Subject: Inspection drone for our hire fleet

Hello,

We hire inspection equipment to refineries and chemical plants, and need a folding quadcopter to carry a camera round flare stacks, pipe racks and tank roofs. Hirers are not careful people. We expect 2,000 a year across our group, at no more than €7,000 each with camera and batteries.

It must carry 1.61 kg under the nose, camera and its gimbal included. The gimbal bolts up with four M2.5 screws on a 30 mm circle. With our standard 253 g gimbal camera alone we need 35 minutes of flight, and a take-off mass of at most 6 kg. Fully loaded, it must hold its place in a 10 m/s wind and survive a level landing at 2 m/s. Keep the camera at least 80 mm off the ground.

We already own the battery packs and chargers. A pack is 22.8 V, 7.66 Ah and 885 g, 52 mm wide, 58 high and 152 long, with a blade connector in its front and a groove 3 mm high and 2 mm deep along each side. If a pack dies in flight, the aircraft must still come down under control.

With propellers turning it may be 1 m wide. For transport it must go into a case measuring 800 x 300 x 300 mm inside. One person in thin gloves must unpack it, set it up and change batteries without tools, and must not be able to fit a propeller to the wrong motor.

It works outdoors from -20 to 45 °C, to IP43. A zone 2 explosion certificate would be worth a lot to us. If you can't offer one, say so plainly, and we will hire it out only under gas-free permits.

We understand that you assemble in-house with a machine shop and printers, and buy from foundries, forges, moulders, composite, rubber, sheet-metal, extrusion and sintering firms, and board assemblers.

Regards,
Fleet purchasing

# The design

**What the brief adds up to**

I budget 4.78 kg with the standard camera, so 4.53 kg without it and 6.14 kg with the full 1.61 kg. Loaded hover takes 6.14 x 9.81 / 4 = 15.1 N from each rotor. A level landing at 2 m/s brings 0.5 x 6.14 x 2² = 12.3 J.

**No flameproof shell**

A flameproof housing must contain an explosion. A 5 mm aluminium box round a hull of 289 x 147 x 163 mm weighs about 3 kg, before the motors are enclosed. That breaks the 6 kg limit, so I build an ordinary weatherproof aircraft and offer no certificate. Zone 2 also admits lighter protection, but this aircraft, with its open motors, has none of that either.

**How many packs, how large a rotor**

Two packs hold 2 x 22.8 x 7.66 = 349 Wh. At 560 W in hover that is 37 minutes to empty. One pack would give about 25 minutes and leave nothing to land on. Three would give about 43, but add 0.89 kg and crowd the mass limit.

The propellers are 17 x 6 inch, 432 mm across, on rotors 455 mm apart: 887 mm wide, with 23 mm between discs. Fifteen-inch propellers would need about 13% more lifting power. Twenty-inch ones with the same gap would be 1,039 mm wide.

**Motors and their bearings**

Each rotor gives 27 N at 6,200 rpm for 0.57 N m. A 350 rpm/V motor makes 0.027 N m/A, so that takes 21 A. The 3515 outrunner is rated at 0.42 N m and 0.7 peak; loaded hover needs 0.57 x 15.1 / 27 = 0.32 on average. It drives directly, without a reducer.

Two 4 x 11 x 4 bearings stand 18 mm apart in a turned base. Fast flight rocks the hub by an estimated 1.1 N m, or 61 N at each bearing. Propeller torque passes through four studs on the bell, so the hardened 4 mm shaft only centres and holds.

**Propellers that can't be swapped**

A plain central nut needs a tool. Instead the hub drops over the four studs, turns 40 degrees, and a spring lifts it until the heads lie in seats 0.6 mm deep. Studs stand at radius 10.9 mm on anticlockwise motors and 9.7 on clockwise ones. The entry holes have 0.25 mm of play round the heads, so the 1.2 mm difference stops the wrong propeller.

**A fold without play**

At 243 mm from the fold, 27 N makes 6.6 N m. A side latch would leave that on the hinge: a couple of 575 N across an 11.4 mm lug, with any wear magnified 21 times at the motor. So root and knuckle overlap as two half tubes, and a screwed sleeve with a tapered mouth draws them together. It has 1.5 mm of travel left for wear. Six turns free it, and a ball plunger keeps it from creeping.

The arm tubes are 22 x 1 mm in 7075. The front one sees 27 x 196 / 331 = 16 MPa. Carbon would save about 50 g over four arms, which doesn't earn its price.

Front arms fold back 126 degrees and rear ones 68. With legs off and blades parked, the bundle is about 680 x 250 x 260 mm.

**Landing on four legs**

Legs on the battery bay would send every landing through plastic. Two 6.35 mm 7075 yokes under the frame take them instead. The legs splay 22 degrees and plug into sockets with snap buttons.

I estimate 11 mm of give in tube and hollow rubber foot, hence 2 x 12.3 / 4 / 0.011 = 560 N on each leg if they share evenly. The 14 x 1 tube then sees about 420 MPa at the socket's mouth, against roughly 500 at yield. The inner of the two M4 screws takes about 3.1 kN. A stainless button head yields near 3.2, so these are coated steel of class 10.9, which holds about 6.6. A landing on two legs will bend tubes before it stretches those screws: a tube starts to yield with 3.1 x 500 / 420 = 3.7 kN on the screw, and yields right through at 1.37 x 3.7 = 5.1. The tubes are cheap and plug in.

**Payload under the nose**

The payload hangs on four silicone dampers of 2.5 N/mm each. Full load sags 15.8 / 10 = 1.6 mm and swings at about 13 Hz, well below the rotors' 68 Hz in unloaded hover. Four pins pass through the lower plate with 3 mm to spare and catch it if the dampers tear.

It hangs 99 mm ahead of centre, which adds 1.7 N to each front rotor. The packs' middle lies 26 mm behind centre and takes back 0.5.

The gimbal is bought complete, with 0.04 N m on each axis. A 100 g camera even 20 mm out of balance needs 0.02.

**Power, wires and rain**

The drives hold their current to 22 A each, 88 A in all. Ideal diodes join the packs, so that a dead one can't drain the other. Each drive lies in its pod against a thermal pad, and the casting carries off its heat. Two 16 AWG wires and a signal pair run inside each arm, with a slack loop for the fold. Twelve AWG leads join the packs to the power board.

Each shell laps with the one below. Foam seals close round the arm roots, and mesh covers the vents. The packs' mouth stays unsealed, so that they slide in easily; the belly drains.

**Making 2,000 a year**

- **Die casting (A380):** frame and pods. Milling the frame would start from a 2.3 kg billet. Casting asks for draft, 0.9 to 1.7 degrees on the walls, and milled seats.
- **Injection moulding:** PC-ABS shells with 1.5 mm walls; glass-filled nylon for bay, sleeves and propellers; acetal latches; polycarbonate lenses. The hull is widest at the belly's rim, and one of its joints lies there, so that both shells can leave their moulds.
- **Turning and milling:** 7075 roots, knuckles, bells and leg sockets, 6061 motor bases. Shafts and hinge pins are 420 stainless, hardened and ground.
- **Sheet and plate:** deck, mount plates and yokes are laser-cut, which needs no tools. Gaskets and foam seals are die-cut.
- **Bought:** stators, magnets, bearings, cameras, radio, gimbal, standard fasteners.

**Assembly and service**

Each motor is built before its arm: knuckle, tube, sleeve, wires and pod, bonded and riveted, since a rivet holds the angle while the bond cures. Roots go on the frame and arms on the roots. Yokes, bay and power board follow, then deck and avionics, hull, latches, payload and lid. Legs, packs and propellers come last and come off by hand. Changing an arm is bench work: lid and deck come off, the wires leave their tie and lose their plugs, which are fitted only after threading, the sleeve is unscrewed and the hinge pin drawn.

**Check against the brief**

The changes called for below are not yet in the model: it still has the 17-inch propellers with their arms and motors, the 30 A pack plugs, the 1 mm walls of the leg tubes and the wide gaps at the packs, latch guides and motors.

- **Payload 1.61 kg:** met on thrust. Even at the heavier mass below, 6.66 kg loaded, four rotors give 108 N against 65 N, and a front rotor carries about 18 N of its 27. That takes 0.57 x 18 / 27 = 0.38 N m of the motor's rated 0.42; how hot it runs at 45 °C is to be tested.
- **Mass under 6 kg:** met. The budget is 4.78 kg; my estimate with these aluminium parts is 5.3 kg, to be weighed.
- **35 minutes:** missed by my estimate. At 5.3 kg hover takes about 560 x (5.3 / 4.78)^1.5 = 654 W, which empties the packs in 32 minutes. Only at the budgeted 4.78 kg are 35 minutes reached, with 6% left. Nineteen-inch propellers, 988 mm wide overall, must replace these: 654 x 17 / 19 = 585 W gives 36 minutes. That is 2% to spare on a guessed mass, so it must be weighed and flown before it counts. Arms, motors and folded size then need reworking, and any added mass must be saved elsewhere.
- **10 m/s wind:** to be tested.
- **2 m/s landing:** not shown, and the front leg tubes fail the sum. At 6.66 kg the loads above rise by up to 9%. The weight then lies 17 mm ahead of centre, the feet 150 ahead and 185 behind, so the front pair carries (185 + 17) / 335 = 60%, a fifth more than an even share. That puts up to 3.1 x 6.66 / 6.14 x 1.2 = 4.0 kN on a leg screw, too much for a stainless head but about 60% of what the class 10.9 one holds. The tubes see up to 420 x 6.66 / 6.14 x 1.2 = 547 MPa, past their 500, on a guessed give. They need a thicker wall, with snap buttons to suit. Screws and yoke prongs, the rear ones already at about 440 MPa, must be worked out again for it, and then all tested.
- **Camera 80 mm off the ground:** met, about 110 mm at its lowest tilt.
- **Gimbal and pack interfaces:** the gimbal's is met, with four M2.5 holes on a 30 mm circle. The bay's rails, 2.4 mm high, reach 1.6 mm into the packs' grooves, but I assumed that groove and connector lie 19 mm above the pack's underside: to be measured on one of your packs.
- **Loss of a pack:** missed with these plugs. Loaded hover at 6.66 kg then draws at least 40 A through a 30 A plug, even though the controller starts to land at once. Each pack needs a plug rated for 60 A continuously, not just at peak, which takes more room on the power board. The board has to be laid out afresh for them; then to be tested.
- **1 m width:** met, 887 mm, or 988 with the nineteen-inch propellers.
- **Case:** met as drawn, about 680 x 250 x 260 mm, with the legs beside it. Nineteen-inch propellers need arms about 36 mm longer and add 25 mm of blade: 680 + 36 + 25 = 741 mm, to be checked once the fold is reworked.
- **No tools, no wrong propeller:** met by the layout; gloves to be tried.
- **IP43:** missed on the first figure, since the gap beside the packs reaches 1.2 mm, that beside the latches' guides 1.4, and each lets a 1 mm wire in. The packs' grooves, 2 mm deep, and their rounded corners let one in too. The hull must fit closer at all of these, with tongues in the grooves, until no such wire passes; how the packs then slide is to be tried in gloves. Spraying water is to be tested. The motors are open to dust, and to that wire through the 1.5 mm between foot and rotor, and perhaps through the 1.0 mm between bell and propeller hub, over the bell's vents; both gaps must close to under 1 mm.
- **-20 to 45 °C:** to be tested.
- **Zone 2 certificate:** missed. Nothing is flameproof; fly only under a gas-free permit.
- **€7,000:** not costed; the parts list must be priced at 2,000 a year before release. Castings, aluminium tubes and bought electronics serve it.
- **2,000 a year:** the processes suit it.

design.py (build123d, millimetres) builds the pieces and their assembly, and ends with product, the parts list, where each made piece names the folder of its shop programs. Its other words: bodies: what moves as one, the first standing still; joins: how the copies of a body hold; joints: a tree, each at 0 in the pose drawn; stops: copies that meet at the end of a range; followers: pushed along until they touch; springs: their two ends; order: each copy with the way it comes from, and how far; show: about six seconds of the product at work; bends: pressed aside as the other moves; yearly: how many are made in a year; spec: the ratings, loads, sizes and flows of such a product; drives: what moves each axis; tools: tool points with their payload; balances: it walks, flies, swims or balances; harnesses: wires and cables with their ends, holds and runs, cut to length; tolerances: datums, sizes and fits that matter, by piece. Part 1 of 4:

FILE: design.py
"""Folding quadcopter for the inspection of hazardous areas. +y is the nose; the origin lies on the floor amid the rotors."""
import functools
from collections import namedtuple
from math import atan2, cos, degrees, radians, sin, sqrt, tan

from build123d import *


# ---- Rotors and arms. An arm's frame: X outward along the tube, from the hinge pin's station
ROTOR_XY, HEIGHT, DIHEDRAL = 227.3, 378, 5
Kind = namedtuple("Kind", "name end heading length neck fold blades")
FRONT = Kind("Front", 1, 41.4, 243, 20, 126, -88.6)
REAR = Kind("Rear", -1, -33, 203, 6.5, 68, 77.5)
TUBE_D, TUBE_WALL, GLUE_PLAY = 22, 1, 0.2
LEAD_IN, LEAD_IN_ANGLE = 1.8, 15  # for the sleeve's O-ring, ISO 3601-2

# ---- Fold hinge: two half tubes lap each other under the sleeve
BARREL_D, WIRE_BORE, LAP_START, LAP_GAP = 29, 17, 5, 0.3
CONE_D, CONE_LENGTH, TAKE_UP = 27.2, 10, 1.5  # the sleeve can go on by TAKE_UP, as wear and damp ask
PIN_D, PIN_OFFSET, PIN_HEAD_D = 4, 17, 6.5
LUG_R, LUG_HALF, LUG_INNER, HEEL, HEEL_FILLET = 5, 5.7, 9, 8.5, 2.5
BUSH_D, BUSH_LENGTH, BUSH_FLANGE_D, BUSH_FLANGE = 5.5, 6, 9.5, 0.75  # iglidur GFM-0405-06
EAR_R, EAR_HALF, EAR_WIDTH, EAR_CHAMFER, EAR_FILLET = 22.5, 10.5, 9, 2, 7
FORK_HALF, FORK_BACK = 7.1, -5.6
DISC_D, DISC_BORE, DISC_T, DISC_FREE = 9.5, 4.2, 0.6, 0.85  # the fork flattens each by 0.2: 560 N, and 1 N m of friction in the fold
FLANGE_FACE, FLANGE_T, FLANGE_W, FLANGE_D, ROOT_SPIGOT_D, ROOT_SPIGOT = -21, 4, 34, 45, 24, 6
ROOT_SCREWS = [(x, y) for x in (-13.5, 13.5) for y in (-13.5, 13.5)]
THREAD_D, THREAD_PITCH, THREAD_RELIEF_D, THREAD_FROM, THREAD_TO = 27, 2, 24, 14, 27  # M27 x 2, from the sleeve's mouth
KNUCKLE_SPIGOT, RIVET_HOLE, RIVET_GRIP, KNUCKLE_RIVET_AT, POD_RIVET_AT = 32, 2.5, 2.5, 26.5, 30  # from the tube's two ends
DETENT_AT, DETENT_D, DETENT_LENGTH, DETENT_FLOOR, DETENT_BALL, DETENT_TRAVEL = 5, 3, 4, 9.8, 2.3, 0.7
FLUTES, FLUTE_R, FLUTE_D, FLUTE_LENGTH = 12, 13.4, 2.4, 7
SEAL_AT, SEAL_T, SEAL_W, SEAL_SQUEEZE, ROOT_BUSH_AT, ROOT_BUSH_BORE, ROOT_BUSH_LENGTH = -15, 3, 35, 0.8, -25, 8.5, 4  # two plies of foam to a root
SLEEVE_D, SLEEVE_NOSE_D, SLEEVE_LENGTH, SLEEVE_STEP, SLEEVE_LIP, SLEEVE_TURNS = 34.5, 31.5, 33, 25, THREAD_TO + TAKE_UP, 6
SLEEVE_BORE, SLEEVE_RELIEF_D = 22.4, 27.3
ORING_AT, ORING_CORD, ORING_GROOVE_D, ORING_GROOVE_W = 30.7, 1.5, 24.5, 2
CLIP_GROOVE_D, CLIP_GROOVE_W, CLIP_T = 3.2, 0.7, 0.6  # DIN 6799 3.2
GRIND_RELIEF = (3.6, 1.1)  # under the pin's head

# ---- Motor pod: origin where the tube's axis meets the motor's
POD_D, POD_TOP, POD_BOTTOM, POD_CEILING, POD_ROOM_D, POD_NECK, POD_FILLET, POD_DRAFT = 43, 13, -14, 7, 40, 25, 7, 1.4
SOCKET_D, SOCKET_END, SOCKET_FLOOR = 25, 69, 28
POST_Y, POST_LENGTH, PAD_T, GASKET_SHEET, GASKET_T, LENS_DEPTH, DRIVE_D, BOARD_T = 16, 20, 0.5, 2, 1.6, 6.2, 39, 1.6
GROMMET_AT, GROMMET_BORE, GROMMET_LENGTH, WIRE_HOLE, LINER_LENGTH, LEAD_SEAL_T, WASHER_T = 46, 6, 8, 13, 8, 3, 0.5
RECESS_D, RECESS_EDGE, RECESS_DEPTH = 38.6, -3.2, 2  # for the parts on the drive's back

# ---- 3515 outrunner, heights from the pod's top
FOOT_D, FOOT_T, PILOT_D, PILOT_H, CLIP_ROOM_D, MOTOR_PCD = 40, 5, 19, 1.5, 17, 25
STATOR_D, STATOR_BORE, STATOR_Z, STATOR_H, STATOR_SEAT_D = 35, 14, 8, 15, 16
BEARING_D, BEARING_W, BEARING_Z, BEARING_LAND_D, BEARING_GRIP, BEARING_SLIP, SHAFT_D, BALL_CIRCLE, BALL_D = 11, 4, (3, 21), 9.5, 0.012, 0.025, 4, 7.5, 2  # 694ZZ
BELL_D, RING_BORE, RING_Z, BELL_SPIGOT, BELL_WEB, BELL_TOP, BELL_BOSS_D, BELL_BOSS_TOP = 42, 39.6, (6.5, 26.5), 1.5, 26.5, 31, 10.2, 33.5
VENT_D, VENT_R, SHAFT_HEAD_D, MOTOR_H, SHAFT_TOP, SHAFT_END = 7, 12.5, 5.97, 45, 46.6, 1
SHAFT_RELIEF_D, SHAFT_RELIEF_W, SHAFT_RELIEF_R, BELL_CHAMFER = 3.8, 1.1, 0.5, 0.5  # rounded, for the hub bends the shaft's head at every turn
LEAD_X, LEAD_SLOT, LEAD_PITCH, LEAD_D, LEAD_HOLE = 15.3, (12.6, 5.4), 3.6, 2.9, 1.8
LEADS = [(LEAD_X, k * LEAD_PITCH) for k in (-1, 0, 1)]
STUD_NECK_D, STUD_HEAD_D, STUD_HEAD_H, STUD_THREAD, BAYONET, STUD_SEAT, HUB_PUSH = 4, 6, 2, 4.5, 40, 0.6, 1
CCW, CW = 1, -1
STUD_R = {CCW: 10.9, CW: 9.7}  # each hand has its own circle, so the wrong propeller won't go over the heads
SPRING_PLATE_D, SPRING_PLATE_T = 25, 0.76

# ---- Propeller 17 x 6, about the middle plane of the hub's web
HUB_Z, HUB_D, HUB_TOP, HUB_SKIRT, HUB_WALL, HUB_WEB, HUB_BOSS_D = 40.5, 33, 4.2, 8.5, 1.8, 3, 11
HUB_BORE, HUB_GUIDE_D, HUB_GUIDE = 6, 10, 6  # reamed
CAP_D, CAP_T, CAP_PLAY, CAP_BOSS_D, CAP_EYE, CAP_RELIEF = 30.4, 1.2, 0.15, 15, 6.6, 0.7
PADS, PAD_R, PAD_SIZE = 4, 12, (4.2, 8)  # oval pads on the cap
CAP_KEY, KEY_SLOT = (1.4, 0.8), 1.5  # sets the pads to the blades, and hides the gate
PROP_PITCH, BLADE_EDGE = 152, 0.9
# radius, leading edge, trailing edge, thickness, share of the full pitch
BLADE = [(8, 13, 13, 3.6, 0), (20, 14, 16.5, 4, 0.2), (33, 15.7, 22.3, 4, 0.55), (47, 16.7, 26.2, 3.8, 0.88), (62, 16, 23.8, 3.5, 1),
         (80, 13.7, 19.4, 3.2, 1), (105, 11.9, 15.6, 2.8, 1), (135, 10.2, 12.2, 2.4, 1), (165, 9.2, 9.8, 2, 1), (192, 8.3, 8.1, 1.7, 1), (216, 7.5, 6.8, 1.4, 1)]

# ---- Frame and deck
FRAME_Z, FRAME_TOP, FRAME_FLOOR, FRAME_WALL, FRAME_CORNER, PAD_INNER, DECK_SCREW_AT, PAD_RIB_AT, PAD_RIB_D = 280, 318, 3, 2.1, 3, -24.6, -25.6, -24.8, 6
DIE_OUTSIDE, DIE_INSIDE = 0.9, 1.7  # draft of the die-cast frame
FRAME_PLAN = [(24, 72), (48, 45), (56, -95), (36, -126)]
FRAME_WINDOWS = [(49, 30, 24), (-30, 56, 68), (-100, 40, 28)]  # y, width, length
WINDOW_R, SHEET_T, DECK_T, SPACER_H = 8.5, 1.9, 2.66, 3  # stock sheet
DECK_TOP = FRAME_TOP + DECK_T
DECK_PLAN = [(23, 108), (23, 66), (36, 58), (36, 49), (23, 42), (23, -92), (46, -101), (46, -111), (15, -122), (15, -147)]
DECK_WINDOWS = [(74, 32, 12), (39, 24, 28), (8, 26, 12), (-20, 22, 22), (-53, 30, 14), (-84, 20, 20), (-116, 16, 16)]
POWER_Y, POWER_SIZE, POWER_HOLES = -30, (84, 90), (37, 40)
FLIGHT_Y, FLIGHT_SIZE, FLIGHT_HOLES, MOUNT_H = -21, (48, 48), (19, 19), 6
VISION_Y, VISION_SIZE, VISION_HOLES = 39, (44, 46, 7), (19, 19)
SINK_BASE, FIN_H, FINS, FAN_SIZE, FAN_T, FAN_HOLE = 2.4, 7, [(-12, 5), (-6, 1.2), (-2, 1.2), (2, 1.2), (6, 1.2), (12, 5)], 30, 7, 12
RADIO_Y, RADIO_SIZE, GNSS_Y, MODULE_EAR, EAR_T = -84, (30, 34, 7), 95, 19, 3.4
TAIL_BOARD_Y, TAIL_BOARD_SIZE, TAIL_BOARD_HOLE = -140, (62, 14), 10
TIE_Y, TIE_Z, TIE_HOLE = (12, -70), 311, 4
STEREO_AT, STEREO_SIZE, STEREO_BASE, STEREO_FOOT, PILOT_Z, PILOT_EAR = (0, 102.5, 291), (88, 11, 14), 68, 39.5, 307, 13
WINDOW_D, WINDOW_T, WINDOW_HOLE = 11, 0.7, 9

# ---- Yokes under the frame, and a leg under each arm
YOKE_T, YOKE_HALF, YOKES_Y, PRONG_W, STEREO_SPOT = 6.35, 56, (28, -82), 22, (5, 3)
YOKE_Z = FRAME_Z - YOKE_T
LEG_STATION, LEG_SPLAY, LEG_D, LEG_SCREWS = 13, 22, 14, [(-3, 0), (6, 0)]
LEG_HEAD_D, LEG_SOCKET_D, LEG_SOCKET_H, LEG_SEAT, SNAP_AT, SNAP_D = 22, 18, 44, 16, 34, 5
LEG_FOOT_D, LEG_FOOT_GRIP, LEG_CUSHION = 20, 20, 8
LEG_LENGTH = (YOKE_Z - LEG_FOOT_D / 2) / cos(radians(LEG_SPLAY))  # to the centre of the foot's round end
LEG_TUBE = LEG_LENGTH - LEG_SEAT - LEG_CUSHION

# ---- Payload mount and gimbal
PAN_Y, CAMERA_Z, DAMPER_H, DAMPER_HOLE, DAMPER_AT, DAMPER_LIP, DAMPER_WALL, MOUNT_POST = 99, 142, 18, 7, (20, 22), 2, 1, 8
SAFETY_AT, SAFETY_D, SAFETY_HOLE, SAFETY_HEAD_D, SAFETY_THREAD, DAMPER_STRETCH = [(30, 4), (30, -11)], 5, 11, 14, 7, 4
PAYLOAD_PLAN, GIMBAL_SOCKET_D, GIMBAL_SOCKET_H, GIMBAL_PCD, PAN_Z, GIMBAL_WAY = [(26, 28), (39, 9), (39, -17), (27, -28)], 40, 18, 30, 196, (-12, 14, 9)
MOUNT_Z = YOKE_Z - MOUNT_POST - SHEET_T
PAYLOAD_Z = MOUNT_Z - DAMPER_H - SHEET_T
CHIN_GROMMET_Y, CHIN_GROMMET_D, INLET_Y = 82, 8, 99

# ---- Batteries, bay and latches
PACK, PACK_X, PACK_FRONT, PACK_Z, PACK_PLAY, PACK_NOSE = (52, 152, 58), 29, 50, 213, 0.4, 2.5
RAIL_Z, RAILS_Y, RAIL_LENGTH, RAIL_H, GROOVE_H, GROOVE_DEPTH, BUMPER, BUMPER_Z, BUMPER_SEAT = 232, (-63, 16), 18, 2.4, 3, 2, (30, 12, 4), 252, 2.8
CONTACT_Y, CONTACT_Z, CONTACT_EAR, CONTACT_BOSS, CONTACT_EAR_T = 53, 232, 19, 3.5, 2
BAY_WALL, BAY_REAR, MOUTH_GAP, BAY_BOSS_D, BELLY_BOSS_Z = 2, -100, 0.7, 4.8, 204
GUSSET_PITCH, GUSSET_T, GUSSET_END = 13, 1.7, -83
BAY_HALF, BAY_FLOOR, SILL_Z = PACK_X + PACK[0] / 2 + PACK_PLAY, PACK_Z - BAY_WALL, PACK_Z - MOUTH_GAP
BAY_EDGE = [(BAY_REAR, SILL_Z), (-97, 270), (-92, FRAME_Z + 1.5), (-70, FRAME_Z + 1.5), (-54, 244), (0, 244), (16, FRAME_Z + 1.5), (36, FRAME_Z + 1.5), (46, 262)]  # y, z of its walls' rim
BAY_RIB = [(2, BAY_FLOOR + 1.5), (2, BAY_FLOOR), (0.75, BAY_FLOOR), (0.65, BAY_FLOOR - 5)]  # half of its section
PARTITION = [(-98, PACK_Z), (-97, 266), (-74, 244), (20, 244), (46, 262)]  # y, z of the rim of the wall between the packs
MULLION = [*((PACK_X - PACK[0] / 2 - PACK_PLAY, y) for y in (-95.8, -98)), (1.2, -99.8)]  # it shuts the gap between them
LATCH_SIZE, LATCH_TAB, LATCH_Y, LATCH_Z, LATCH_TRAVEL, LATCH_PLAY = (28, 6.5, 16.5), (12, 13, 3), -105.5, 200, 4.5, 0.4
LATCH_FLOOR, LATCH_PIN, LATCH_SPRING_X, LATCH_SPRING, LATCH_GUIDE = 195, (10.5, 203.5), 4, (4, 0.4, 12), (33, 12)
BELLY_SENSOR_Y, BELLY_SENSOR_EAR, BELLY_SENSOR_Z, BELLY_EYES = -50, 42, 206, [(-29, 9), (-10, 14), (10, 14), (29, 9)]

# ---- Hull: right halves of its plan, nose to tail, at each height
WALL, BELLY_Z, BELLY_TOP, CHIN_Z, BELT_Z, SPLIT_Z, RIM_Z, RIM_WIDTH, HULL_FRONT, HULL_REAR, SEAM = 1.5, 196, 264, 272, 281, 300, 322, 10, 66, -105, 0.3
DRAFT, RIB_DRAFT, PILOT_DRAFT, SKIRT_DRAFT, SHUT_OFF, INNER_R, ROOT_R = 1, 0.6, 0.8, 3, 3, 0.8, 0.6  # SHUT_OFF: where steel shuts on steel
LIP_GAP, LIP_T, LIP_DROP, TONGUE_T, TONGUE_H, TONGUE_PLAY = 0.3, 1, 3, 0.7, 1.5, 0.1  # each shell laps with the one below
WELL_BACK, WELL_AHEAD, WELL_BEHIND, WELL_WALL = -11.2, 19, 27, 1.1  # the walled recess round each front hinge
RAMP_Y, RAMP_ANGLE = -130, 27  # the tail's underside rises from here
BOW, STERN = [(52.5, 111), (52.5, 96)], [(43, -129), (40, -148), (27, -158)]
WAIST = 62
BELT = [*BOW, (WAIST, 64), (WAIST, 48), (WAIST, 29), (WAIST, 22), (WAIST, -52), (73.5, -63), (73.5, -85), *STERN]
BLISTER = [*BOW, (63, 65), (73.5, 48), (73.5, 29), (66, 22), (66, -55), (73.5, -63), (73.5, -85), *STERN]
GUNWALE = [(62.4, HULL_FRONT), *BLISTER[3:9], (59.6, HULL_REAR)]
BILGE = [(60, 65), (66, 48), (66, 29), (66, 22), (66, -55), (66, -63), (66, -94), (59.6, HULL_REAR)]
KEEL = [(56, 61), (59, 48), (59, 29), (59, 22), (59, -55), (59, -63), (59, -93), (59, HULL_REAR)]
BILGE_Z, BLISTER_Z = 222, 238
THROAT = [(58, 62), (61, 48), (61, 29), (61.5, 22), (61.5, -52), (62, -63), (62, -85), (54, -102)]  # where the blisters' roofs end inside
RIM = [(14, 127.5), (33, 126), (43, 111), (57, 91), (59, 64), (61, 10), (54, 1), (54, -58), (69, -72), (69, -81), (43, -127), (41, -152), (26, -161), (12, -162)]
SHOULDER_Z, RIM_EDGE = 310, 0.4
LUG_DROP, LUG_SIZE, ANTENNA_AT, ANTENNA_LENGTH = 5, (5.5, 4), (71.8, -74, 282), 28
# y, half width of the middle band, height of its crown, of the crease and of the eave
CANOPY = [(130, 33, 346, 335, 312), (94, 33.5, 354, 343, 318), (58, 33.5, 358, 346.5, 320), (22, 33, 359, 347, 321), (-14, 32, 358, 340.5, 322),
          (-50, 31, 355.5, 337, 323), (-86, 29.5, 352, 334.5, 323), (-122, 26, 346.5, 330, 319), (-164, 23.5, 335, 324.5, 314)]
BROW_Y, BROW_ANGLE, WING_SPOT, WING_SPOT_D = 119, 12, (58, -75, 330), 6
CROWN, CREASE_X, EAVE_X, NOSE_SEAM, WING_SEAM, TAIL_SEAM = 3, 44, 76, 31, -2, -122
TAIL_LENS_PLAN = [(60, -127), (29, -129), (25.5, -137), (24.5, -170), (60, -170)]
BUTTON_Y, BUTTON_D, LAMPS_Y, LAMP_D, RANGER_AT = -12.5, 19, [-36 - 10.5 * k for k in range(4)], 2.6, (5.5, -41)
BUTTON_BOARD_Y, BUTTON_BOARD_TOP, BUTTON_BOARD_SIZE, BUTTON_BOARD_HOLES = -34, 346, (32, 82), [(x, y) for x in (-12, 12) for y in (37, 6, -22)]
BUTTON_FOOT, BUTTON_FOOT_SQUEEZED, RANGER_WINDOW = 3, 2.4, (2.8, 5.4)
RANGER_HEADER = (4.5, 5.8)  # beside the sensor, high
COVER_LAP, JOGGLE, FOAM_T, FOAM_GAP, RIM_LIP, BOSS_D, TOWER_D, TOWER_BORE = 4.5, 1.8, 1.5, 1.1, 1.5, 4.5, 7.6, 5.4
LAP_FOOT = RIM_Z + RIM_LIP + 0.5
GRIP_X, GRIP_W, GRIP_ENDS = 48, 5, [(-20, 340.2), (-61, 336.8)]

TAP_PILOT, CLEAR = 1.7, {2.2: 2.6, 2.5: 2.9, 3: 3.4, 4: 4.5}
SUNK = 0.03  # a rounded root runs out this far inside the wall that it stands on
CUT, KEEP = Mode.SUBTRACT, Mode.INTERSECT
UP = (Align.CENTER, Align.CENTER, Align.MIN)


def both(points):
    """Points and their mirror images about x = 0, in order round an outline."""
    return [*points, *((-x, y) for x, y in reversed(points))]


def corners(half, y=0):
    return both([(half[0], y + half[1]), (half[0], y - half[1])])


def polar(radius, count, start=0):
    return [(radius * cos(radians(start + 360 * k / count)), radius * sin(radians(start + 360 * k / count))) for k in range(count)]


def point(place, x=0, y=0, z=0):
    return [round(v, 4) for v in (place * Pos(x, y, z)).position]


def way(place, x=0, y=0, z=0):
    return [round(v, 7) for v in (place * Pos(x, y, z)).position - place.position]


def lean(height, draft=DRAFT):
    return height * tan(radians(draft))


def wall_screw(x, y, seam, heading, proud):
    """A screw through a shell's wall, into a lug of the shell above."""
    return Pos(x, y, seam) * Rot(0, 0, heading) * Rot(0, 90, 0) * Pos(LUG_DROP, 0, proud)


class Arm:
    """The places on one arm. Hinge pieces have their z along the tube and their pin at -x."""

    def __init__(self, name, kind, side):
        self.name, self.kind, self.side, self.spin = name, kind, side, side * kind.end
        heading = kind.heading if side > 0 else 180 - kind.heading
        self.motor = Pos(side * ROTOR_XY, kind.end * ROTOR_XY, HEIGHT) * Rot(0, 0, heading) * Rot(0, -DIHEDRAL, 0) * Pos(0, 0, -MOTOR_H)
        self.rotor = self.motor * Rot(0, 0, side * kind.blades)
        self.pod = self.motor * Pos(0, 0, -POD_TOP)
        self.root = self.pod * Pos(-kind.length, 0, 0)
        self.hinge = self.root * Plane.YZ.location * Rot(0, 0, 90 - 90 * side)
        self.pin = self.root * Pos(0, -side * PIN_OFFSET, 0)
        self.seal = self.root * Plane.YZ.offset(SEAL_AT).location
        self.plan = Pos(*point(self.root)[:2]) * Rot(0, 0, heading)
        self.seat = self.plan * Pos(LEG_STATION, 0, YOKE_Z)
        self.leg = self.seat * Rot(0, -LEG_SPLAY, 0)

    def beneath(self, *points):
        """Points along and across the arm, as x and y in the plan."""
        return [tuple(point(self.plan, *p)[:2]) for p in points]


ARMS = [Arm("front right", FRONT, 1), Arm("front left", FRONT, -1), Arm("rear right", REAR, 1), Arm("rear left", REAR, -1)]
DECK_SCREWS = [tuple(round(v, 1) for v in point(a.root, DECK_SCREW_AT)[:2]) for a in ARMS]
YOKE_SCREWS = {FRONT: [*both([(36, YOKES_Y[0])]), *both([(8, 64.8)])], REAR: [*both([(36, YOKES_Y[1])]), *both([(18, -118.5)])]}
BAY_SCREWS = [*YOKE_SCREWS[FRONT], *YOKE_SCREWS[REAR]]
BAR_SCREWS = [Pos(s * (YOKE_HALF + BAY_WALL + 0.07), y, YOKE_Z + YOKE_T / 2) * Rot(0, 90 * s, 0) for s in (1, -1) for y in YOKES_Y]
MOUNT_POSTS = both([(x, PAN_Y + y) for x, y in SAFETY_AT])
STEREO_SCREWS = both([(STEREO_FOOT, STEREO_AT[1])])
BELLY_SCREWS = both([(50, 42), (50, -85)])
COVER_SEATS = {"nose": [(41.5, 98, 335), (52, 21, 331)], "top": [(45.5, -11, 331), (51, -99, RIM_Z)], "tail": [(14, -153.3, 329)]}
COVER_SCREWS = [(side * x, y, z) for seats in COVER_SEATS.values() for x, y, z in seats for side in (1, -1)]
DECK_TAPS = [*corners(VISION_HOLES, VISION_Y), *corners(FLIGHT_HOLES, FLIGHT_Y), *both([(MODULE_EAR, RADIO_Y), (MODULE_EAR, GNSS_Y), (TAIL_BOARD_HOLE, TAIL_BOARD_Y)])]
FLARE = lean(SPLIT_Z - BELLY_TOP, RIB_DRAFT)  # the hull is widest at the belly's rim
SHELL_SCREWS = [*(wall_screw(s * WAIST, y, SPLIT_Z, 90 - 90 * s, 0.05) for s in (1, -1) for y in (14, -38)), wall_screw(0, STERN[-1][1], SPLIT_Z, -90, 0.05)]
QUARTER = Vector(STERN[0]) - Vector(BLISTER[8])  # the slanted wall under each rear arm
QUARTER_SCREW = (*tuple(Vector(BLISTER[8]) + QUARTER / 5)[:2], degrees(atan2(QUARTER.X, -QUARTER.Y)))
FLANK_SCREWS = [wall_screw(s * x, y, BELLY_TOP, 90 + s * (heading - 90), FLARE - 0.05) for s in (1, -1) for x, y, heading in ((53, HULL_FRONT, 90), QUARTER_SCREW)]
WINDOWS = [Pos(x, BOW[0][1], z) * Rot(-90, 0, 0) for x, z in (*both([(STEREO_BASE / 2, STEREO_AT[2])]), (0, PILOT_Z))]


# ---------------------------------------------------------------- sketches and features that the pieces share

def outline(points, plane=Plane.XY, radius=0):
    with BuildSketch(plane) as sketch:
        turn = sum(a[0] * b[1] - a[1] * b[0] for a, b in zip(points, [*points[1:], points[0]]))
        Polygon(*(points if turn > 0 else points[::-1]), align=None)
        if radius:
            fillet(sketch.vertices(), radius)
    return sketch.sketch


def turned(profile, mode=Mode.ADD):
    """Revolves (radius, z) points about z."""
    revolve(outline(profile, Plane.XZ), Axis.Z, mode=mode)


def prism(points, z0, z1, radius=0, mode=Mode.ADD, plane=Plane.XY):
    extrude(outline(points, plane.offset(z0), radius), z1 - z0, dir=plane.z_dir, mode=mode)


def block(x, y, width, length, z0, z1, radius=0, mode=Mode.ADD, plane=Plane.XY):
    prism([(x + u, v) for u, v in corners((width / 2, length / 2), y)], z0, z1, radius, mode, plane)


def bosses(d, z0, z1, at=((0, 0),), plane=Plane.XY, mode=Mode.ADD):
    with Locations(*[plane.location * Pos(x, y, z0) for x, y in at]):
        Cylinder(d / 2, z1 - z0, align=UP, mode=mode)


def holes(d, z0, z1, at=((0, 0),), plane=Plane.XY):
    bosses(d, z0, z1, at, plane, CUT)


def wall_holes(d, z0, z1, places):
    with Locations(*[place * Pos(0, 0, z0) for place in places]):
        Cylinder(d / 2, z1 - z0, align=UP, mode=CUT)


def drafted(x, y, width, length, z0, z1, radius, draft=DRAFT, mode=Mode.ADD):
    """A block that narrows from z0 to z1; a negative draft widens it."""
    by = lean(abs(z1 - z0), draft)
    loft([outline([(x + u, v) for u, v in corners((width / 2 - less, length / 2 - less), y)], Plane.XY.offset(z), radius and radius - less) for z, less in ((z0, 0), (z1, by))], True, mode=mode)


def pegs(d, z0, z1, at=((0, 0),), plane=Plane.XY, mode=Mode.ADD, draft=DRAFT):
    """Bosses or cores that narrow from z0 to z1; a negative draft widens them."""
    radii = [d / 2, d / 2 - lean(abs(z1 - z0), draft)]
    with Locations(*[plane.location * Pos(x, y, min(z0, z1)) for x, y in at]):
        Cone(*(radii if z1 > z0 else radii[::-1]), abs(z1 - z0), align=UP, mode=mode)


def footed_pegs(d, tip, wall, at, plane=Plane.XY):
    """Bosses that stand on a wall with rounded roots."""
    with BuildPart() as boss:
        pegs(d, abs(tip - wall), -SUNK, draft=-DRAFT)
        bosses(d + 2, -0.5, -SUNK)
        fillet(boss.edges().filter_by(GeomType.CIRCLE).sort_by(SortBy.RADIUS)[1], ROOT_R)
    add([plane.location * Pos(x, y, wall) * Rot(180 * (tip < wall), 0, 0) * boss.part for x, y in at])


def pilots(z0, z1, at):
    """Cored holes for tapping screws."""
    pegs(TAP_PILOT + 0.1, z0, z1, at, mode=CUT, draft=PILOT_DRAFT)


def leaning(points, z0, z1, draft=DRAFT, radius=0, mode=Mode.ADD, plane=Plane.XY):
    """A body on a clockwise outline that narrows from z0 to z1; a negative draft widens it."""
    loft([outline(inset(points, less), plane.offset(z), radius) for z, less in ((z0, 0), (z1, lean(abs(z1 - z0), draft)))], True, mode=mode)


def inset(points, by):
    """A clockwise outline, moved inward."""
    ring, moved = [Vector(*p) for p in points], []
    for before, here, after in zip([ring[-1], *ring], ring, [*ring[1:], ring[0]]):
        a, b = (Vector(d.Y, -d.X).normalized() for d in (here - before, after - here))
        moved.append(tuple(here + (a + b) * by / (1 + a.dot(b)))[:2])
    return moved


def blended(points, z, blend=2.5):
    """A level of the hull, each corner blended."""
    ring = [Vector(x, y, z) for x, y in points]
    bends = [(p + (a - p).normalized() * blend, p, p + (b - p).normalized() * blend) for a, p, b in zip([ring[-1], *ring], ring, [*ring[1:], ring[0]])]
    return Wire([e for bend, after in zip(bends, [*bends[1:], bends[0]]) for e in (Edge.make_bezier(*bend), Edge.make_line(bend[2], after[0]))])


def hull(levels, wall=0):
    """Each level has its height, its plan, and how far that is drawn in."""
    return Solid.make_loft([blended(inset(both(plan), wall + less), z) for z, plan, less in levels], ruled=True)


def taper(plan, z0, z1, wall=0, draft=RIB_DRAFT, true_at=SPLIT_Z):
    """A body on one plan that narrows upward; a negative draft widens it."""
    return hull([(z, plan, lean(z - true_at, draft)) for z in (z0, z1)], wall)


def eaves(room):
    """The edges in which a room's drafted walls meet its roof."""
    walls, roof = ({e for f in room.faces() if low < f.normal_at().Z <= high for e in f.edges()} for low, high in ((0.005, 0.1), (0.1, 1.1)))
    return [e for e in room.edges() if e in walls and e in roof]


def ring(outside, inside, height):
    with BuildPart() as part:
        bosses(outside, 0, height)
        holes(inside, 0, height)
    return part.part


FACING = Plane((0, 0, 0), x_dir=(-1, 0, 0), z_dir=(0, 1, 0))  # sketch (-x, z), extrude along y


# ---------------------------------------------------------------- hull and covers

@functools.cache
def belly_body(wall):
    """The belly, or the room in it. Its rear wall leans most, for the mould shuts there in the packs' mouth."""
    levels = []
    for z, plan in ((BELLY_Z, KEEL), (BILGE_Z, BILGE), (BLISTER_Z, GUNWALE), (BELLY_TOP + wall, GUNWALE)):
        drop = BELLY_TOP - z
        levels.append((z + wall * (z == BELLY_Z), [*plan[:-1], (plan[-1][0], HULL_REAR + lean(drop, SHUT_OFF - DRAFT))], lean(drop) - FLARE))
    with BuildPart() as part:
        add(hull(levels, wall))
        fillet(part.faces().sort_by(Axis.Z)[0].edges(), INNER_R if wall else WALL)
    return part.part


def bay_mouth(mode):
    half = PACK_X + PACK[0] / 2 + MOUTH_GAP
    prism(both([(half, CHIN_Z), (half + 0.5, BELLY_TOP), (half - 0.3, SILL_Z)]), HULL_REAR - 50, HULL_REAR + 7, mode=mode, plane=FACING)


def belly_hollow():
    """The room in the belly, and the notches for the latches' guides."""
    with BuildPart() as part:
        add(belly_body(WALL))
        for side in (1, -1):
            drafted(side * PACK_X, LATCH_Y, LATCH_GUIDE[0] + 3, LATCH_GUIDE[1] + 3.4, SILL_Z + 1, BELLY_Z - 1, 1.6, SHUT_OFF)
    return part.part


def belly_moulding():
    with BuildPart() as part:
        add(belly_body(0))
        add(belly_hollow(), mode=CUT)
        bay_mouth(CUT)
        for x, d in BELLY_EYES:  # the belly drains round them
            holes(d + 1, BELLY_Z - 1, BELLY_Z + 2, [(x, BELLY_SENSOR_Y)])
        holes(CLEAR[2.5], BELLY_Z - 1, BELLY_Z + 2, BELLY_SCREWS)
    return part.part


def make_belly_shell():
    with BuildPart() as part:
        add(belly_moulding())
        wall_holes(CLEAR[2.5], -3, 1, FLANK_SCREWS)
    return part.part


def lug(place, top, flare=0):
    """A rib that hangs inside the shell below and takes a screw; it reaches into the wall, and may be blended into it."""
    (x, y, z), (depth, width) = point(place, z=-WALL), LUG_SIZE
    root = [(width / 2, 0.2), (width / 2 + flare, 0.2), (width / 2 + flare, 2)] if flare else [(width / 2, 0.5)]
    leaning(both([*root[::-1], (width / 2, -depth)]), z - 3, top, -RIB_DRAFT, ROOT_R, plane=Plane((x, y, 0), x_dir=way(place, y=-1), z_dir=(0, 0, 1)))


def seal_section(kind, less=0):
    """Round a root's barrel, and down to the yoke. Its sides have the draft of the shell that they lie in."""
    arm, r = next(a for a in ARMS if a.kind is kind), SEAL_W / 2 - less
    depth = round(point(arm.seal, z=SEAL_T)[2] - FRAME_Z, 1) + SEAL_SQUEEZE - less
    with BuildSketch() as sketch:
        Circle(r)
        split(bisect_by=FACING)
        add(outline(both([(r, 0), (r + kind.end * lean(depth, RIB_DRAFT), -depth)])))
    return sketch.sketch


def root_seal(kind):
    with BuildPart() as part:
        extrude(seal_section(kind), SEAL_T)
        holes(BARREL_D - 0.4, 0, SEAL_T)
    return part.part


def make_front_root_seal():
    return root_seal(FRONT)


def make_rear_root_seal():
    return root_seal(REAR)


def hinge_well(arm, z0, z1, wall=0, draft=RIB_DRAFT):
    right, left = sorted([arm.side * (WELL_AHEAD + wall), -arm.side * (WELL_BEHIND + 6 * wall)])
    leaning([(WELL_BACK - wall, left), (45, left), (45, right), (WELL_BACK - wall, right)], z0, z1, draft, INNER_R + wall, plane=Plane(arm.plan))


def root_opening(arm):
    extrude(Plane(arm.seal).offset(-2) * seal_section(arm.kind, SEAL_SQUEEZE), 14)


def window_seats(places):
    for place in places:
        bosses(WINDOW_HOLE, -2.5, 0, plane=Plane(place))
        bosses(WINDOW_D + 0.3, -WINDOW_T, 60, plane=Plane(place))


STEP_LEAN = lean(CHIN_Z - BELLY_TOP, SHUT_OFF)
UNDERSIDE = [(170, CHIN_Z), (HULL_FRONT + FLARE + STEP_LEAN, CHIN_Z), (HULL_FRONT + FLARE, BELLY_TOP), (HULL_REAR - FLARE, BELLY_TOP), (HULL_REAR - FLARE - STEP_LEAN, CHIN_Z),
             (RAMP_Y, CHIN_Z), (RAMP_Y - 80, CHIN_Z + lean(80, RAMP_ANGLE))]  # y, z of the lower shell


def over_underside(wall, mode):
    with BuildSketch(Plane.YZ) as side:
        add(outline(inset([(UNDERSIDE[0][0], HEIGHT), *UNDERSIDE, (UNDERSIDE[-1][0], HEIGHT)], wall)))
        if not wall:  # the corner under the chin
            fillet(side.vertices().sort_by_distance(UNDERSIDE[1])[0], INNER_R)
    extrude(Pos(-150, 0) * side.sketch, 300, dir=(1, 0, 0), mode=mode)


@functools.cache
def blister_room():
    """The way up through the lower shell's lip, and under the roofs of its blisters."""
    lip = WALL + LIP_GAP + LIP_T - FLARE
    return hull([(BELLY_TOP - LIP_DROP - 1, GUNWALE, lip - 0.05), (BELLY_TOP + WALL + 0.1, GUNWALE, lip + 0.05), (BELT_Z + 2, THROAT, WALL + 0.3)])


@functools.cache
def lower_moulding():
    """A tray whose walls stand on it like ribs, so that the notches for the arms need no shut-offs."""
    with BuildPart() as room:
        add(taper(BELT, BELLY_TOP, RIM_Z, WALL, -RIB_DRAFT))
        over_underside(WALL, KEEP)
        fillet([e for e in room.edges() if e.bounding_box().max.Z < SPLIT_Z and not HULL_REAR - 2 < e.center().Y < HULL_FRONT], ROOT_R)
        drafted(0, HULL_REAR, 3 * WAIST, 9, BELLY_TOP, CHIN_Z + WALL, 0, mode=CUT)  # the tail's floor comes up to the bay
    with BuildPart() as hanging:
        for place in FLANK_SCREWS:
            lug(place, BELLY_TOP + WALL)
        add(taper(GUNWALE, BLISTER_Z, CHIN_Z, WALL + 0.05 - FLARE, -DRAFT, BELLY_TOP), mode=KEEP)
    with BuildPart() as openings:
        for arm in ARMS:  # notches for the roots, the yokes' prongs and the legs' sockets
            if arm.kind is FRONT:
                hinge_well(arm, FRAME_Z, RIM_Z, draft=-RIB_DRAFT)
            else:
                root_opening(arm)
            leaning(corners((25, PRONG_W / 2 + 0.5)), CHIN_Z + WALL, SPLIT_Z - 10, -DRAFT, plane=Plane(arm.plan * Pos(10, 0)))
            block(LEG_STATION + 12, 0, 50, PRONG_W + 1, CHIN_Z, CHIN_Z + WALL, 11, plane=Plane(arm.plan))
        bosses(7, CHIN_Z, CHIN_Z + WALL, MOUNT_POSTS)
        bosses(CHIN_GROMMET_D, CHIN_Z, CHIN_Z + WALL, [(0, CHIN_GROMMET_Y)])
        window_seats(WINDOWS[:2])
        for x in range(-18, 19, 6):  # cooling air enters under the chin
            block(x, INLET_Y, 3.5, 14, CHIN_Z, CHIN_Z + WALL, 1.2)
        for x in range(-24, 25, 8):  # and leaves under the tail
            drafted(x, RAMP_Y - 12, 3, 18, CHIN_Z, 290, 1.2, -RIB_DRAFT)
    with BuildPart() as part:
        add(hull([(z, plan, lean(z - SPLIT_Z, RIB_DRAFT)) for z, plan in ((BELLY_TOP, BLISTER), (BELT_Z, BELT), (SPLIT_Z, BELT))]))
        add(taper(BELT, SPLIT_Z - 1, SPLIT_Z + TONGUE_H, WALL - TONGUE_T))
        over_underside(0, KEEP)
        add(taper(GUNWALE, BELLY_TOP - LIP_DROP, BELLY_TOP + 0.5, WALL + LIP_GAP - FLARE, -DRAFT, BELLY_TOP))
        add(room.part, mode=CUT)
        add(blister_room(), mode=CUT)
        add(hanging.part)
        bay_mouth(CUT)
        add(openings.part, mode=CUT)
        wall_holes(CLEAR[2.5], -3, 1, SHELL_SCREWS)
    return part.part


def make_lower_shell():
    with BuildPart() as part:
        add(lower_moulding())
        wall_holes(TAP_PILOT, -8, 0, FLANK_SCREWS)
    return part.part


def make_inlet_mesh():
    with BuildPart() as part:
        block(0, 0, 44, 19, 0, 0.3, 2)
    return part.part


def make_vent_mesh():
    with BuildPart() as part:
        block(0, -14, 56, 23, 0, 0.3, 2)
    return part.part


@functools.cache
def shoulder(wall):
    """The upper shell's roof: level under the covers, and falling at 45 degrees round them."""
    top, reach = RIM_Z - wall, RIM_Z - SHOULDER_Z
    body = hull([(BLISTER_Z, RIM, -reach - 5), (top - reach, RIM, -reach), (top, RIM, 0)], RIM_EDGE + lean(wall, 22.5))
    return body.fillet(wall, body.faces().sort_by(Axis.Z)[-1].edges()) if wall else body


def tower(x, y, z):
    """The room in a tower that reaches up to a cover's boss."""
    pegs(TOWER_BORE, z - WALL, RIM_Z - WALL - 1, [(x, y)], draft=-RIB_DRAFT)


TOWERS = [seat for seat in COVER_SCREWS if seat[2] > RIM_Z]
COVER_GATES = [Pos(x, y, RIM_Z) * Rot(0, 0, heading) for x, y, heading in ((0, RIM[0][1], 90), (RIM[8][0], (RIM[8][1] + RIM[9][1]) / 2, 0), (0, RIM[-1][1], -90))]  # nose, top, tail
LENS_GATES = {side: Pos(side * 42.7, -130.5, RIM_Z) * Rot(0, 0, 90 - 90 * side) for side in (1, -1)}


def gate_reliefs():
    """Room for what is left of the gates of covers and lenses"""
    with Locations(*COVER_GATES, *LENS_GATES.values()):
        Box(4.6, 8, 1.2, mode=CUT)


def make_upper_shell():
    """Its walls, the hinges' wells and the lugs hang from the roof like ribs."""
    ceiling, lap = RIM_Z - WALL, SPLIT_Z + TONGUE_H + 2 * TONGUE_PLAY
    with BuildPart() as room:
        add(taper(BELT, SPLIT_Z - 1, RIM_Z, WALL))
        add(shoulder(WALL), mode=KEEP)
        fillet(eaves(room.part), INNER_R)
    with BuildPart() as wells:
        for arm in ARMS[:2]:
            hinge_well(arm, FRAME_Z, ceiling + SUNK)
        fillet(wells.edges().group_by(Axis.Z)[-1], ROOT_R)
        add(shoulder(WALL), mode=KEEP)
    with BuildPart() as hanging:
        for arm in ARMS[:2]:
            hinge_well(arm, FRAME_Z + LIP_GAP, RIM_Z + 1, WELL_WALL, -RIB_DRAFT)
        block(0, 0, 300, 400, ceiling + SUNK, RIM_Z + 1)
        fillet([e for root in hanging.faces().sort_by_distance((0, 0, ceiling))[0].inner_wires() for e in root.edges()], ROOT_R)
        for place in SHELL_SCREWS:
            lug(place, RIM_Z, 2)
        add(taper(BELT, CHIN_Z, lap, WALL + 0.1, -RIB_DRAFT) + taper(BELT, lap, RIM_Z - WALL / 2, WALL / 2), mode=KEEP)
    with BuildPart() as outside:  # under the roof's overhang
        block(0, 0, 200, 400, ceiling - 4, ceiling)
        add(taper(BELT, SPLIT_Z, RIM_Z + 1, SUNK, -RIB_DRAFT), mode=CUT)
        fillet(outside.faces().sort_by(Axis.Z)[-1].inner_wires()[0].edges(), ROOT_R)
    with BuildPart() as lip:  # it keeps rain from creeping in under the covers
        add(taper(RIM, RIM_Z - 0.7, RIM_Z + RIM_LIP, WALL + 0.4, SKIRT_DRAFT, RIM_Z))
        add(taper(RIM, ceiling, RIM_Z + 2, WALL + 0.5 + LIP_T, -DRAFT, RIM_Z), mode=CUT)
    with BuildPart() as towers:
        for x, y, z in TOWERS:
            pegs(TOWER_D, z, ceiling, [(x, y)], draft=-DRAFT)
    with BuildPart() as openings:
        for seat in TOWERS:
            tower(*seat)
        for x, y, z in COVER_SCREWS:
            bosses(CLEAR[2.2], z - WALL, z, [(x, y)])
        for arm in ARMS:
            root_opening(arm)
        window_seats(WINDOWS[2:])
    with BuildPart() as part:
        add(taper(BELT, SPLIT_Z, RIM_Z + 1, 0, -RIB_DRAFT))
        add(taper(RIM, ceiling - 1, RIM_Z + 1, 0, -DRAFT, RIM_Z) - outside.part)
        add(room.part, mode=CUT)
        add(taper(BELT, SPLIT_Z - 1, lap, WALL - TONGUE_T - TONGUE_PLAY), mode=CUT)
        add(hanging.part)
        add(wells.part, mode=CUT)
        add(shoulder(0), mode=KEEP)
        gate_reliefs()
        add(lip.part)
        with BuildSketch(Plane.XY.offset(ceiling)):
            add(outline(inset(both(RIM), RIM_WIDTH)))
            for arm in ARMS[:2]:  # the roof stays over the wells
                add(outline(arm.beneath(*((x, arm.side * y) for x, y in ((WELL_BACK - 3, WELL_AHEAD + 3), (20, WELL_AHEAD + 3), (20, -WELL_BEHIND), (WELL_BACK - 3, -WELL_BEHIND))))), mode=CUT)
            split(bisect_by=FACING.offset(BOW[0][1] - 2.5), keep=Keep.BOTTOM)
            with Locations(*DECK_SCREWS[2:]):  # room for the deck's rear ears
                Circle(8.5)
        extrude(amount=WALL, mode=CUT)
        add(towers.part)
        add(openings.part, mode=CUT)
        wall_holes(TAP_PILOT, -8, 0, SHELL_SCREWS)
    return part.part


@functools.cache
def canopy(wall):
    """The three grey covers as one body, or the room under them."""
    sections = []
    for y, band, top, crease, eave in CANOPY:
        flank = [(band - 0.3 * wall, top - CROWN - wall), (CREASE_X - 0.5 * wall, crease - wall), (EAVE_X, eave - 1.2 * wall), (EAVE_X, SPLIT_Z)]
        rim = [Vector(x, y, z) for x, z in both(flank)]
        sections.append(Wire([Edge.make_three_point_arc(rim[-1], (0, y, top - wall), rim[0]), *(Edge.make_line(a, b) for a, b in zip(rim, rim[1:]))]))
    body = Solid.make_loft(sections)
    with BuildPart() as bevel:  # the brow falls away more steeply along its edge
        block(0, BROW_Y + 2, 100, 14, SHOULDER_Z, HEIGHT)
        add(Pos(0, BROW_Y, crown_height(BROW_Y) - wall) * Rot(-BROW_ANGLE, 0, 0) * Pos(0, 6 - BROW_Y, wall - crown_height(BROW_Y - 6)) * body, mode=CUT)
    with BuildPart() as part:
        add(body)
        add(taper(RIM, RIM_Z - wall, HEIGHT, wall, SKIRT_DRAFT, RIM_Z), mode=KEEP)
        add(bevel.part, mode=CUT)
    return part.part


def canopy_room():
    """The room under the covers, rounded where their skirts meet the flanks and the brow."""
    room, rims = canopy(WALL).solid(), []
    for plane in (Plane.YZ.offset(CREASE_X), Plane.ZY.offset(CREASE_X), FACING.offset(BROW_Y + 3.5)):
        rim, room = room.split(plane, Keep.BOTH)
        rims.append(rim.fillet(INNER_R, eaves(rim)))
    return room + rims


def grip_ribs(wall=0, mode=Mode.ADD):
    """The ribs on the waist, or the grooves that core them out."""
    (front, high), (rear, low) = GRIP_ENDS
    top = Plane((0, (front + rear) / 2, (high + low) / 2 - wall), x_dir=(1, 0, 0), z_dir=(0, low - high, front - rear))
    with BuildPart() as rib:
        loft([outline(corners((GRIP_W / 2 - wall + lean(drop, SKIRT_DRAFT), (front - rear) / 2 - wall + drop / 2)), top.offset(-drop), INNER_R) for drop in (0, 7)], True)
        if wall:
            fillet(rib.faces().sort_by(Axis.Z)[-1].edges(), ROOT_R)
    add([Pos(side * GRIP_X, 0) * rib.part for side in (1, -1)], mode=mode)


def wing_spots(wall, mode):
    """The dimple over the small level spot on each rear wing."""
    pegs(WING_SPOT_D + 0.6 + 2 * wall, WING_SPOT[2] - wall, WING_SPOT[2] + 8, both([WING_SPOT[:2]]), mode=mode, draft=-SKIRT_DRAFT)


@functools.cache
def canopy_skin():
    with BuildPart() as inner:
        for x, y, z in [*COVER_SCREWS, *((x, BUTTON_BOARD_Y + y, BUTTON_BOARD_TOP) for x, y in BUTTON_BOARD_HOLES)]:
            pegs(BOSS_D, z, z + 14, [(x, y)], draft=-DRAFT)
            pilots(z, z + 14, [(x, y)])
        pegs(BUTTON_D + 3.4, BUTTON_BOARD_TOP + BUTTON_FOOT_SQUEEZED, HEIGHT, [(0, BUTTON_Y)], draft=-RIB_DRAFT)
        wing_spots(WALL, Mode.ADD)
        add(canopy(WALL / 2), mode=KEEP)
    with BuildPart() as part:
        add(canopy(0))
        pegs(WING_SPOT_D, WING_SPOT[2], RIM_Z, both([WING_SPOT[:2]]), draft=-SKIRT_DRAFT)
        grip_ribs()
        add(canopy_room(), mode=CUT)
        grip_ribs(WALL, CUT)
        add(inner.part)
        wing_spots(0, CUT)
    return part.part


def nose_plan(gap):
    return inset(both([(90, 140), (90, WING_SEAM), (34, WING_SEAM), (34, NOSE_SEAM - 1), (16, NOSE_SEAM + 0.5)]), gap)


def tail_plan(gap):
    return inset(both([(90, TAIL_SEAM), (90, -180)]), gap)


def within_seam(plan, gap, mode=Mode.ADD):
    leaning(plan(gap), RIM_Z - 1, HEIGHT, RIB_DRAFT, mode=mode)


def under_seam(plan, start, end, upper, lower):
    """A strip along a seam, between two distances from it and two depths under the skin."""
    with BuildPart() as part:
        within_seam(plan, end)
        within_seam(plan, start, CUT)
        split(bisect_by=Plane.XY.offset(LAP_FOOT))
        add(canopy(upper), mode=KEEP)
        add(canopy(lower), mode=CUT)
    return part.part


def end_cover(plan):
    """It laps under the top cover, and the lap carries a foam tape."""
    with BuildPart() as part:
        add(canopy_skin())
        add(under_seam(plan, JOGGLE, 0, 0.6 * WALL, WALL + FOAM_GAP + 0.6))
        within_seam(plan, SEAM / 2, KEEP)
        add(under_seam(plan, JOGGLE, -COVER_LAP, WALL + FOAM_GAP, 2 * WALL + FOAM_GAP))
    return part.part


def seam_tape(plan):
    return under_seam(plan, -1, -4, WALL + FOAM_GAP - FOAM_T, WALL + FOAM_GAP)


def tail_lens_plan(side, gap):
    return [(side * x, y) for x, y in inset(TAIL_LENS_PLAN[::-1], gap)]


def make_nose_cover():
    return end_cover(nose_plan)

def make_top_cover():
    with BuildPart() as part:
        add(canopy_skin())
        prism(nose_plan(-SEAM / 2), SPLIT_Z, HEIGHT, mode=CUT)
        split(bisect_by=FACING.offset(TAIL_SEAM + SEAM / 2))
        crown = part.faces().filter_by(lambda f: f.normal_at().Z < -0.9).sort_by(SortBy.AREA)[-1]
        fillet([e for root in crown.inner_wires() for e in root.edges()], ROOT_R)
        pegs(BUTTON_D + 0.2, BUTTON_BOARD_TOP, HEIGHT, [(0, BUTTON_Y)], mode=CUT, draft=RIB_DRAFT)
        holes(LAMP_D + 0.2, BUTTON_BOARD_TOP, HEIGHT, [(0, LAMPS_Y[0])])  # locates the light guide
        holes(LAMP_D + 0.7, BUTTON_BOARD_TOP, HEIGHT, [(0, y) for y in LAMPS_Y[1:]])
        block(*RANGER_AT, RANGER_WINDOW[0] + 0.2, RANGER_WINDOW[1] + 0.2, BUTTON_BOARD_TOP, HEIGHT, 1.1, CUT)
    return part.part


def make_tail_cover():
    with BuildPart() as part:
        add(end_cover(tail_plan))
        for side in (1, -1):
            prism(tail_lens_plan(side, 0), SPLIT_Z, HEIGHT, mode=CUT)
    return part.part


def make_tail_lens_right():
    with BuildPart() as part:
        add(canopy_skin())
        prism(tail_lens_plan(1, 0.05), SPLIT_Z, HEIGHT, mode=KEEP)
    return part.part


def make_tail_lens_left():
    with BuildPart() as part:
        mirror(make_tail_lens_right(), Plane.YZ)
    return part.part


def crown_height(y):
    a, b = next((a, b) for a, b in zip(CANOPY, CANOPY[1:]) if b[0] <= y)
    return a[2] + (b[2] - a[2]) * (y - a[0]) / (b[0] - a[0])


def make_button():
    """Silicone key: its foot seals between cover and board, and its stem stands over the switch."""
    r, top = BUTTON_D / 2 - 0.3, round(crown_height(BUTTON_Y) - BUTTON_BOARD_TOP + 0.5, 1)
    with BuildPart() as part:
        turned([(0, top), (r - 1, top - 0.3), (r, top - 1.2), (r, BUTTON_FOOT), (r + 2.3, BUTTON_FOOT), (r + 2.3, 0), (r - 1, 0), (r - 1.2, top - 3), (2.2, top - 3), (2, 1.8), (0, 1.8)])
    return part.part


GUIDE_Z = BUTTON_BOARD_TOP + 2.2


def make_light_guide():
    with BuildPart() as part:
        drafted(0, sum(LAMPS_Y) / 4, 6, 38, GUIDE_Z, GUIDE_Z + WALL, 2)
        for y in LAMPS_Y:
            pegs(LAMP_D, round(crown_height(y), 1), GUIDE_Z + WALL, [(0, y)], draft=-DRAFT)
    return part.part


# ---------------------------------------------------------------- frame, plates and bay

def frame_pocket(z):
    """The pocket's outline at a height: the frame's walls, and the pads behind the four roots."""
    less = lean(FRAME_TOP - z, DIE_INSIDE)
    with BuildSketch(Plane.XY.offset(z)) as sketch:
        add(outline(inset(both(FRAME_PLAN), FRAME_WALL + less)))
        for arm in ARMS:
            add(outline(arm.beneath((PAD_INNER - less, -45), (0, -45), (0, 45), (PAD_INNER - less, 45))), mode=CUT)
        fillet(sketch.vertices(), FRAME_CORNER - less)
    return sketch.sketch


def frame_side(y):
    (x0, y0), (x1, y1) = FRAME_PLAN[1:3]
    return x0 + (x1 - x0) * (y - y0) / (y1 - y0)


TIE_HOLES = [Pos(side * frame_side(y), y, TIE_Z) * Rot(0, 90 * side, 0) for side in (1, -1) for y in TIE_Y]


def frame_casting(stock=0):
    """stock lies on the pads for the roots."""
    floor = FRAME_Z + FRAME_FLOOR
    with BuildPart() as pocket:
        loft([frame_pocket(floor), frame_pocket(FRAME_TOP)], True)
        fillet(pocket.faces().sort_by(Axis.Z)[0].edges(), 1)
    with BuildPart() as part:
        leaning(both(FRAME_PLAN), FRAME_Z, FRAME_TOP, DIE_OUTSIDE)
        add(pocket.part, mode=CUT)
        for y, width, length in FRAME_WINDOWS:
            drafted(0, y, width, length, FRAME_Z, floor, WINDOW_R, -6, CUT)
        for arm in ARMS:  # a rib behind each pair of root screws, and one under the deck's screw
            pegs(PAD_RIB_D, FRAME_TOP, floor, arm.beneath((DECK_SCREW_AT, 0), *((PAD_RIB_AT, y) for _, y in ROOT_SCREWS[:2])), draft=-DIE_INSIDE)
            block(0, 0, 70, 70, stock, 15, mode=CUT, plane=Plane(arm.hinge).offset(FLANGE_FACE))
    return part.part


def make_frame():
    floor = FRAME_Z + FRAME_FLOOR
    with BuildPart() as part:
        add(frame_casting())
        for arm in ARMS:
            pad = Plane(arm.hinge).offset(FLANGE_FACE)
            holes(ROOT_SPIGOT_D, -10.5, 0, plane=pad)
            holes(3, -11.3, 0, ROOT_SCREWS, pad)
        holes(2.5, FRAME_TOP - 12, FRAME_TOP, DECK_SCREWS)
        holes(2.5, FRAME_Z, floor, corners(POWER_HOLES, POWER_Y))
        holes(CLEAR[3], FRAME_Z, floor, BAY_SCREWS)
        wall_holes(TIE_HOLE, -FRAME_WALL - 1, 1, TIE_HOLES)  # for the ties on the arms' wires
    return part.part


def make_deck():
    with BuildPart() as part:
        prism(both(DECK_PLAN), 0, DECK_T, 3)
        for y, width, length in DECK_WINDOWS:
            block(0, y, width, length, 0, DECK_T, 4, CUT)
        holes(CLEAR[2.5], 0, DECK_T, DECK_SCREWS)
        holes(2.5, 0, DECK_T, DECK_TAPS)
    return part.part


def prong(arm, ahead, behind):
    """A yoke's reach under an arm; its two edges start at the stations given."""
    half, tip = PRONG_W / 2, LEG_STATION + 12
    return arm.beneath((ahead, half), (tip - 6, half), (tip, half - 6), (tip, 6 - half), (tip - 6, -half), (behind, -half))


def leg_screws(kind):
    return [tuple(point(a.seat, *p)[:2]) for a in ARMS if a.kind is kind for p in LEG_SCREWS]


YOKE_PLANS = {FRONT: [(12, 72), (24, 86), (24, 108), (45, 108), (50.5, 96), *prong(ARMS[0], 11.5, 4), (60, 43.5), (YOKE_HALF, 41), (YOKE_HALF, 23)],
              REAR: [(YOKE_HALF, -77), (YOKE_HALF, -89), (52, -95), *prong(ARMS[2], -17, -16), (34, -124)]}
YOKE_WINDOWS = {FRONT: [(20, 60), (36, 42), (36, 33)], REAR: [(33, -87), (33, -102), (22, -113)]}


def yoke_blank(kind):
    with BuildPart() as part:
        prism(both(YOKE_PLANS[kind]), 0, YOKE_T, 2)
        prism(both(YOKE_WINDOWS[kind]), 0, YOKE_T, 4, CUT)
    return part.part


def yoke(kind):
    """It leads the landing load from two legs into the frame, and the bay hangs on its ends."""
    with BuildPart() as part:
        add(yoke_blank(kind))
        holes(3, 0, YOKE_T, YOKE_SCREWS[kind])
        holes(CLEAR[4], 0, YOKE_T, leg_screws(kind))
        for start in (-YOKE_HALF, YOKE_HALF - 8):
            holes(3, start, start + 8, [(YOKES_Y[kind is REAR], YOKE_T / 2)], Plane.YZ)
        if kind is FRONT:
            holes(3, 0, YOKE_T, MOUNT_POSTS)
            holes(CLEAR[2.5], 0, YOKE_T, STEREO_SCREWS)
            holes(STEREO_SPOT[0], 0, STEREO_SPOT[1], STEREO_SCREWS)
    return part.part


def make_front_yoke():
    return yoke(FRONT)


def make_rear_yoke():
    return yoke(REAR)


def make_nose_plate():
    with BuildPart() as part:
        prism(both([(min(x, 35), y) for x, y in PAYLOAD_PLAN]), 0, SHEET_T, 5)
        block(0, -1, 28, 44, 0, SHEET_T, 8, CUT)
        holes(DAMPER_HOLE, 0, SHEET_T, corners(DAMPER_AT))
        holes(CLEAR[3], 0, SHEET_T, both(SAFETY_AT))
    return part.part


def make_payload_plate():
    with BuildPart() as part:
        prism(both(PAYLOAD_PLAN), 0, SHEET_T, 5)
        block(0, *GIMBAL_WAY, 0, SHEET_T, 3, CUT)
        holes(SAFETY_HOLE, 0, SHEET_T, both(SAFETY_AT))
        holes(DAMPER_HOLE, 0, SHEET_T, corners(DAMPER_AT))
        holes(CLEAR[2.5], 0, SHEET_T, polar(GIMBAL_PCD / 2, 4, 45))
    return part.part


def sink_section():
    half = VISION_SIZE[0] / 2
    fins = [p for x, t in FINS for p in ((x - t / 2, SINK_BASE), (x - t / 2, SINK_BASE + FIN_H), (x + t / 2, SINK_BASE + FIN_H), (x + t / 2, SINK_BASE))]
    return [(-half, 0), (-half, SINK_BASE), *fins, (half, SINK_BASE), (half, 0)]


def make_heat_sink():
    with BuildPart() as part:
        prism(sink_section(), -VISION_SIZE[1] / 2, VISION_SIZE[1] / 2, plane=FACING)
        holes(CLEAR[2.5], 0, SINK_BASE, corners(VISION_HOLES))
        holes(2.5, 0, SINK_BASE + FIN_H, corners((FAN_HOLE, FAN_HOLE)))  # 30 mm fan, holes 24 apart
    return part.part


BAY_FACES = [(0.6 * BAY_WALL, 1), (BAY_HALF, -1)]  # the two walls beside a pack at the floor, and the way they look


def bay_rail(face, toward, y):
    """It stands on a wall and runs in a pack's groove, which holds the pack down; its rear end is pointed."""
    tip, root = abs(PACK_X - toward * (PACK[0] / 2 - GROOVE_DEPTH + PACK_PLAY) - face), 0.6 * toward - face
    loft([outline([(root, RAIL_Z - h / 2), (-face - toward * out, RAIL_Z - h / 2), (-face - toward * (out - 0.05), RAIL_Z + h / 2), (root, RAIL_Z + h / 2)], FACING.offset(y + along))
          for along, out, h in ((-RAIL_LENGTH / 2, 0.5, 1), (0, tip, RAIL_H), (RAIL_LENGTH / 2, tip, RAIL_H))], True)


def rail_core(face, toward, y, top, mode):
    """The way of the steel that comes up through the floor to form a rail's underside."""
    reach = abs(PACK_X - face) - PACK[0] / 2 + GROOVE_DEPTH + 1
    sections = []
    for z in (BAY_FLOOR - 1, top):
        back, more = face + toward * lean(z - BAY_FLOOR + 2, RIB_DRAFT), lean(RAIL_Z - z, SHUT_OFF)
        front, half = face + toward * (reach + more), RAIL_LENGTH / 2 + 0.5 + more
        sections.append(outline([(back, y - half), (front, y - half), (front, y + half), (back, y + half)], Plane.XY.offset(z)))
    loft(sections, True, mode=mode)
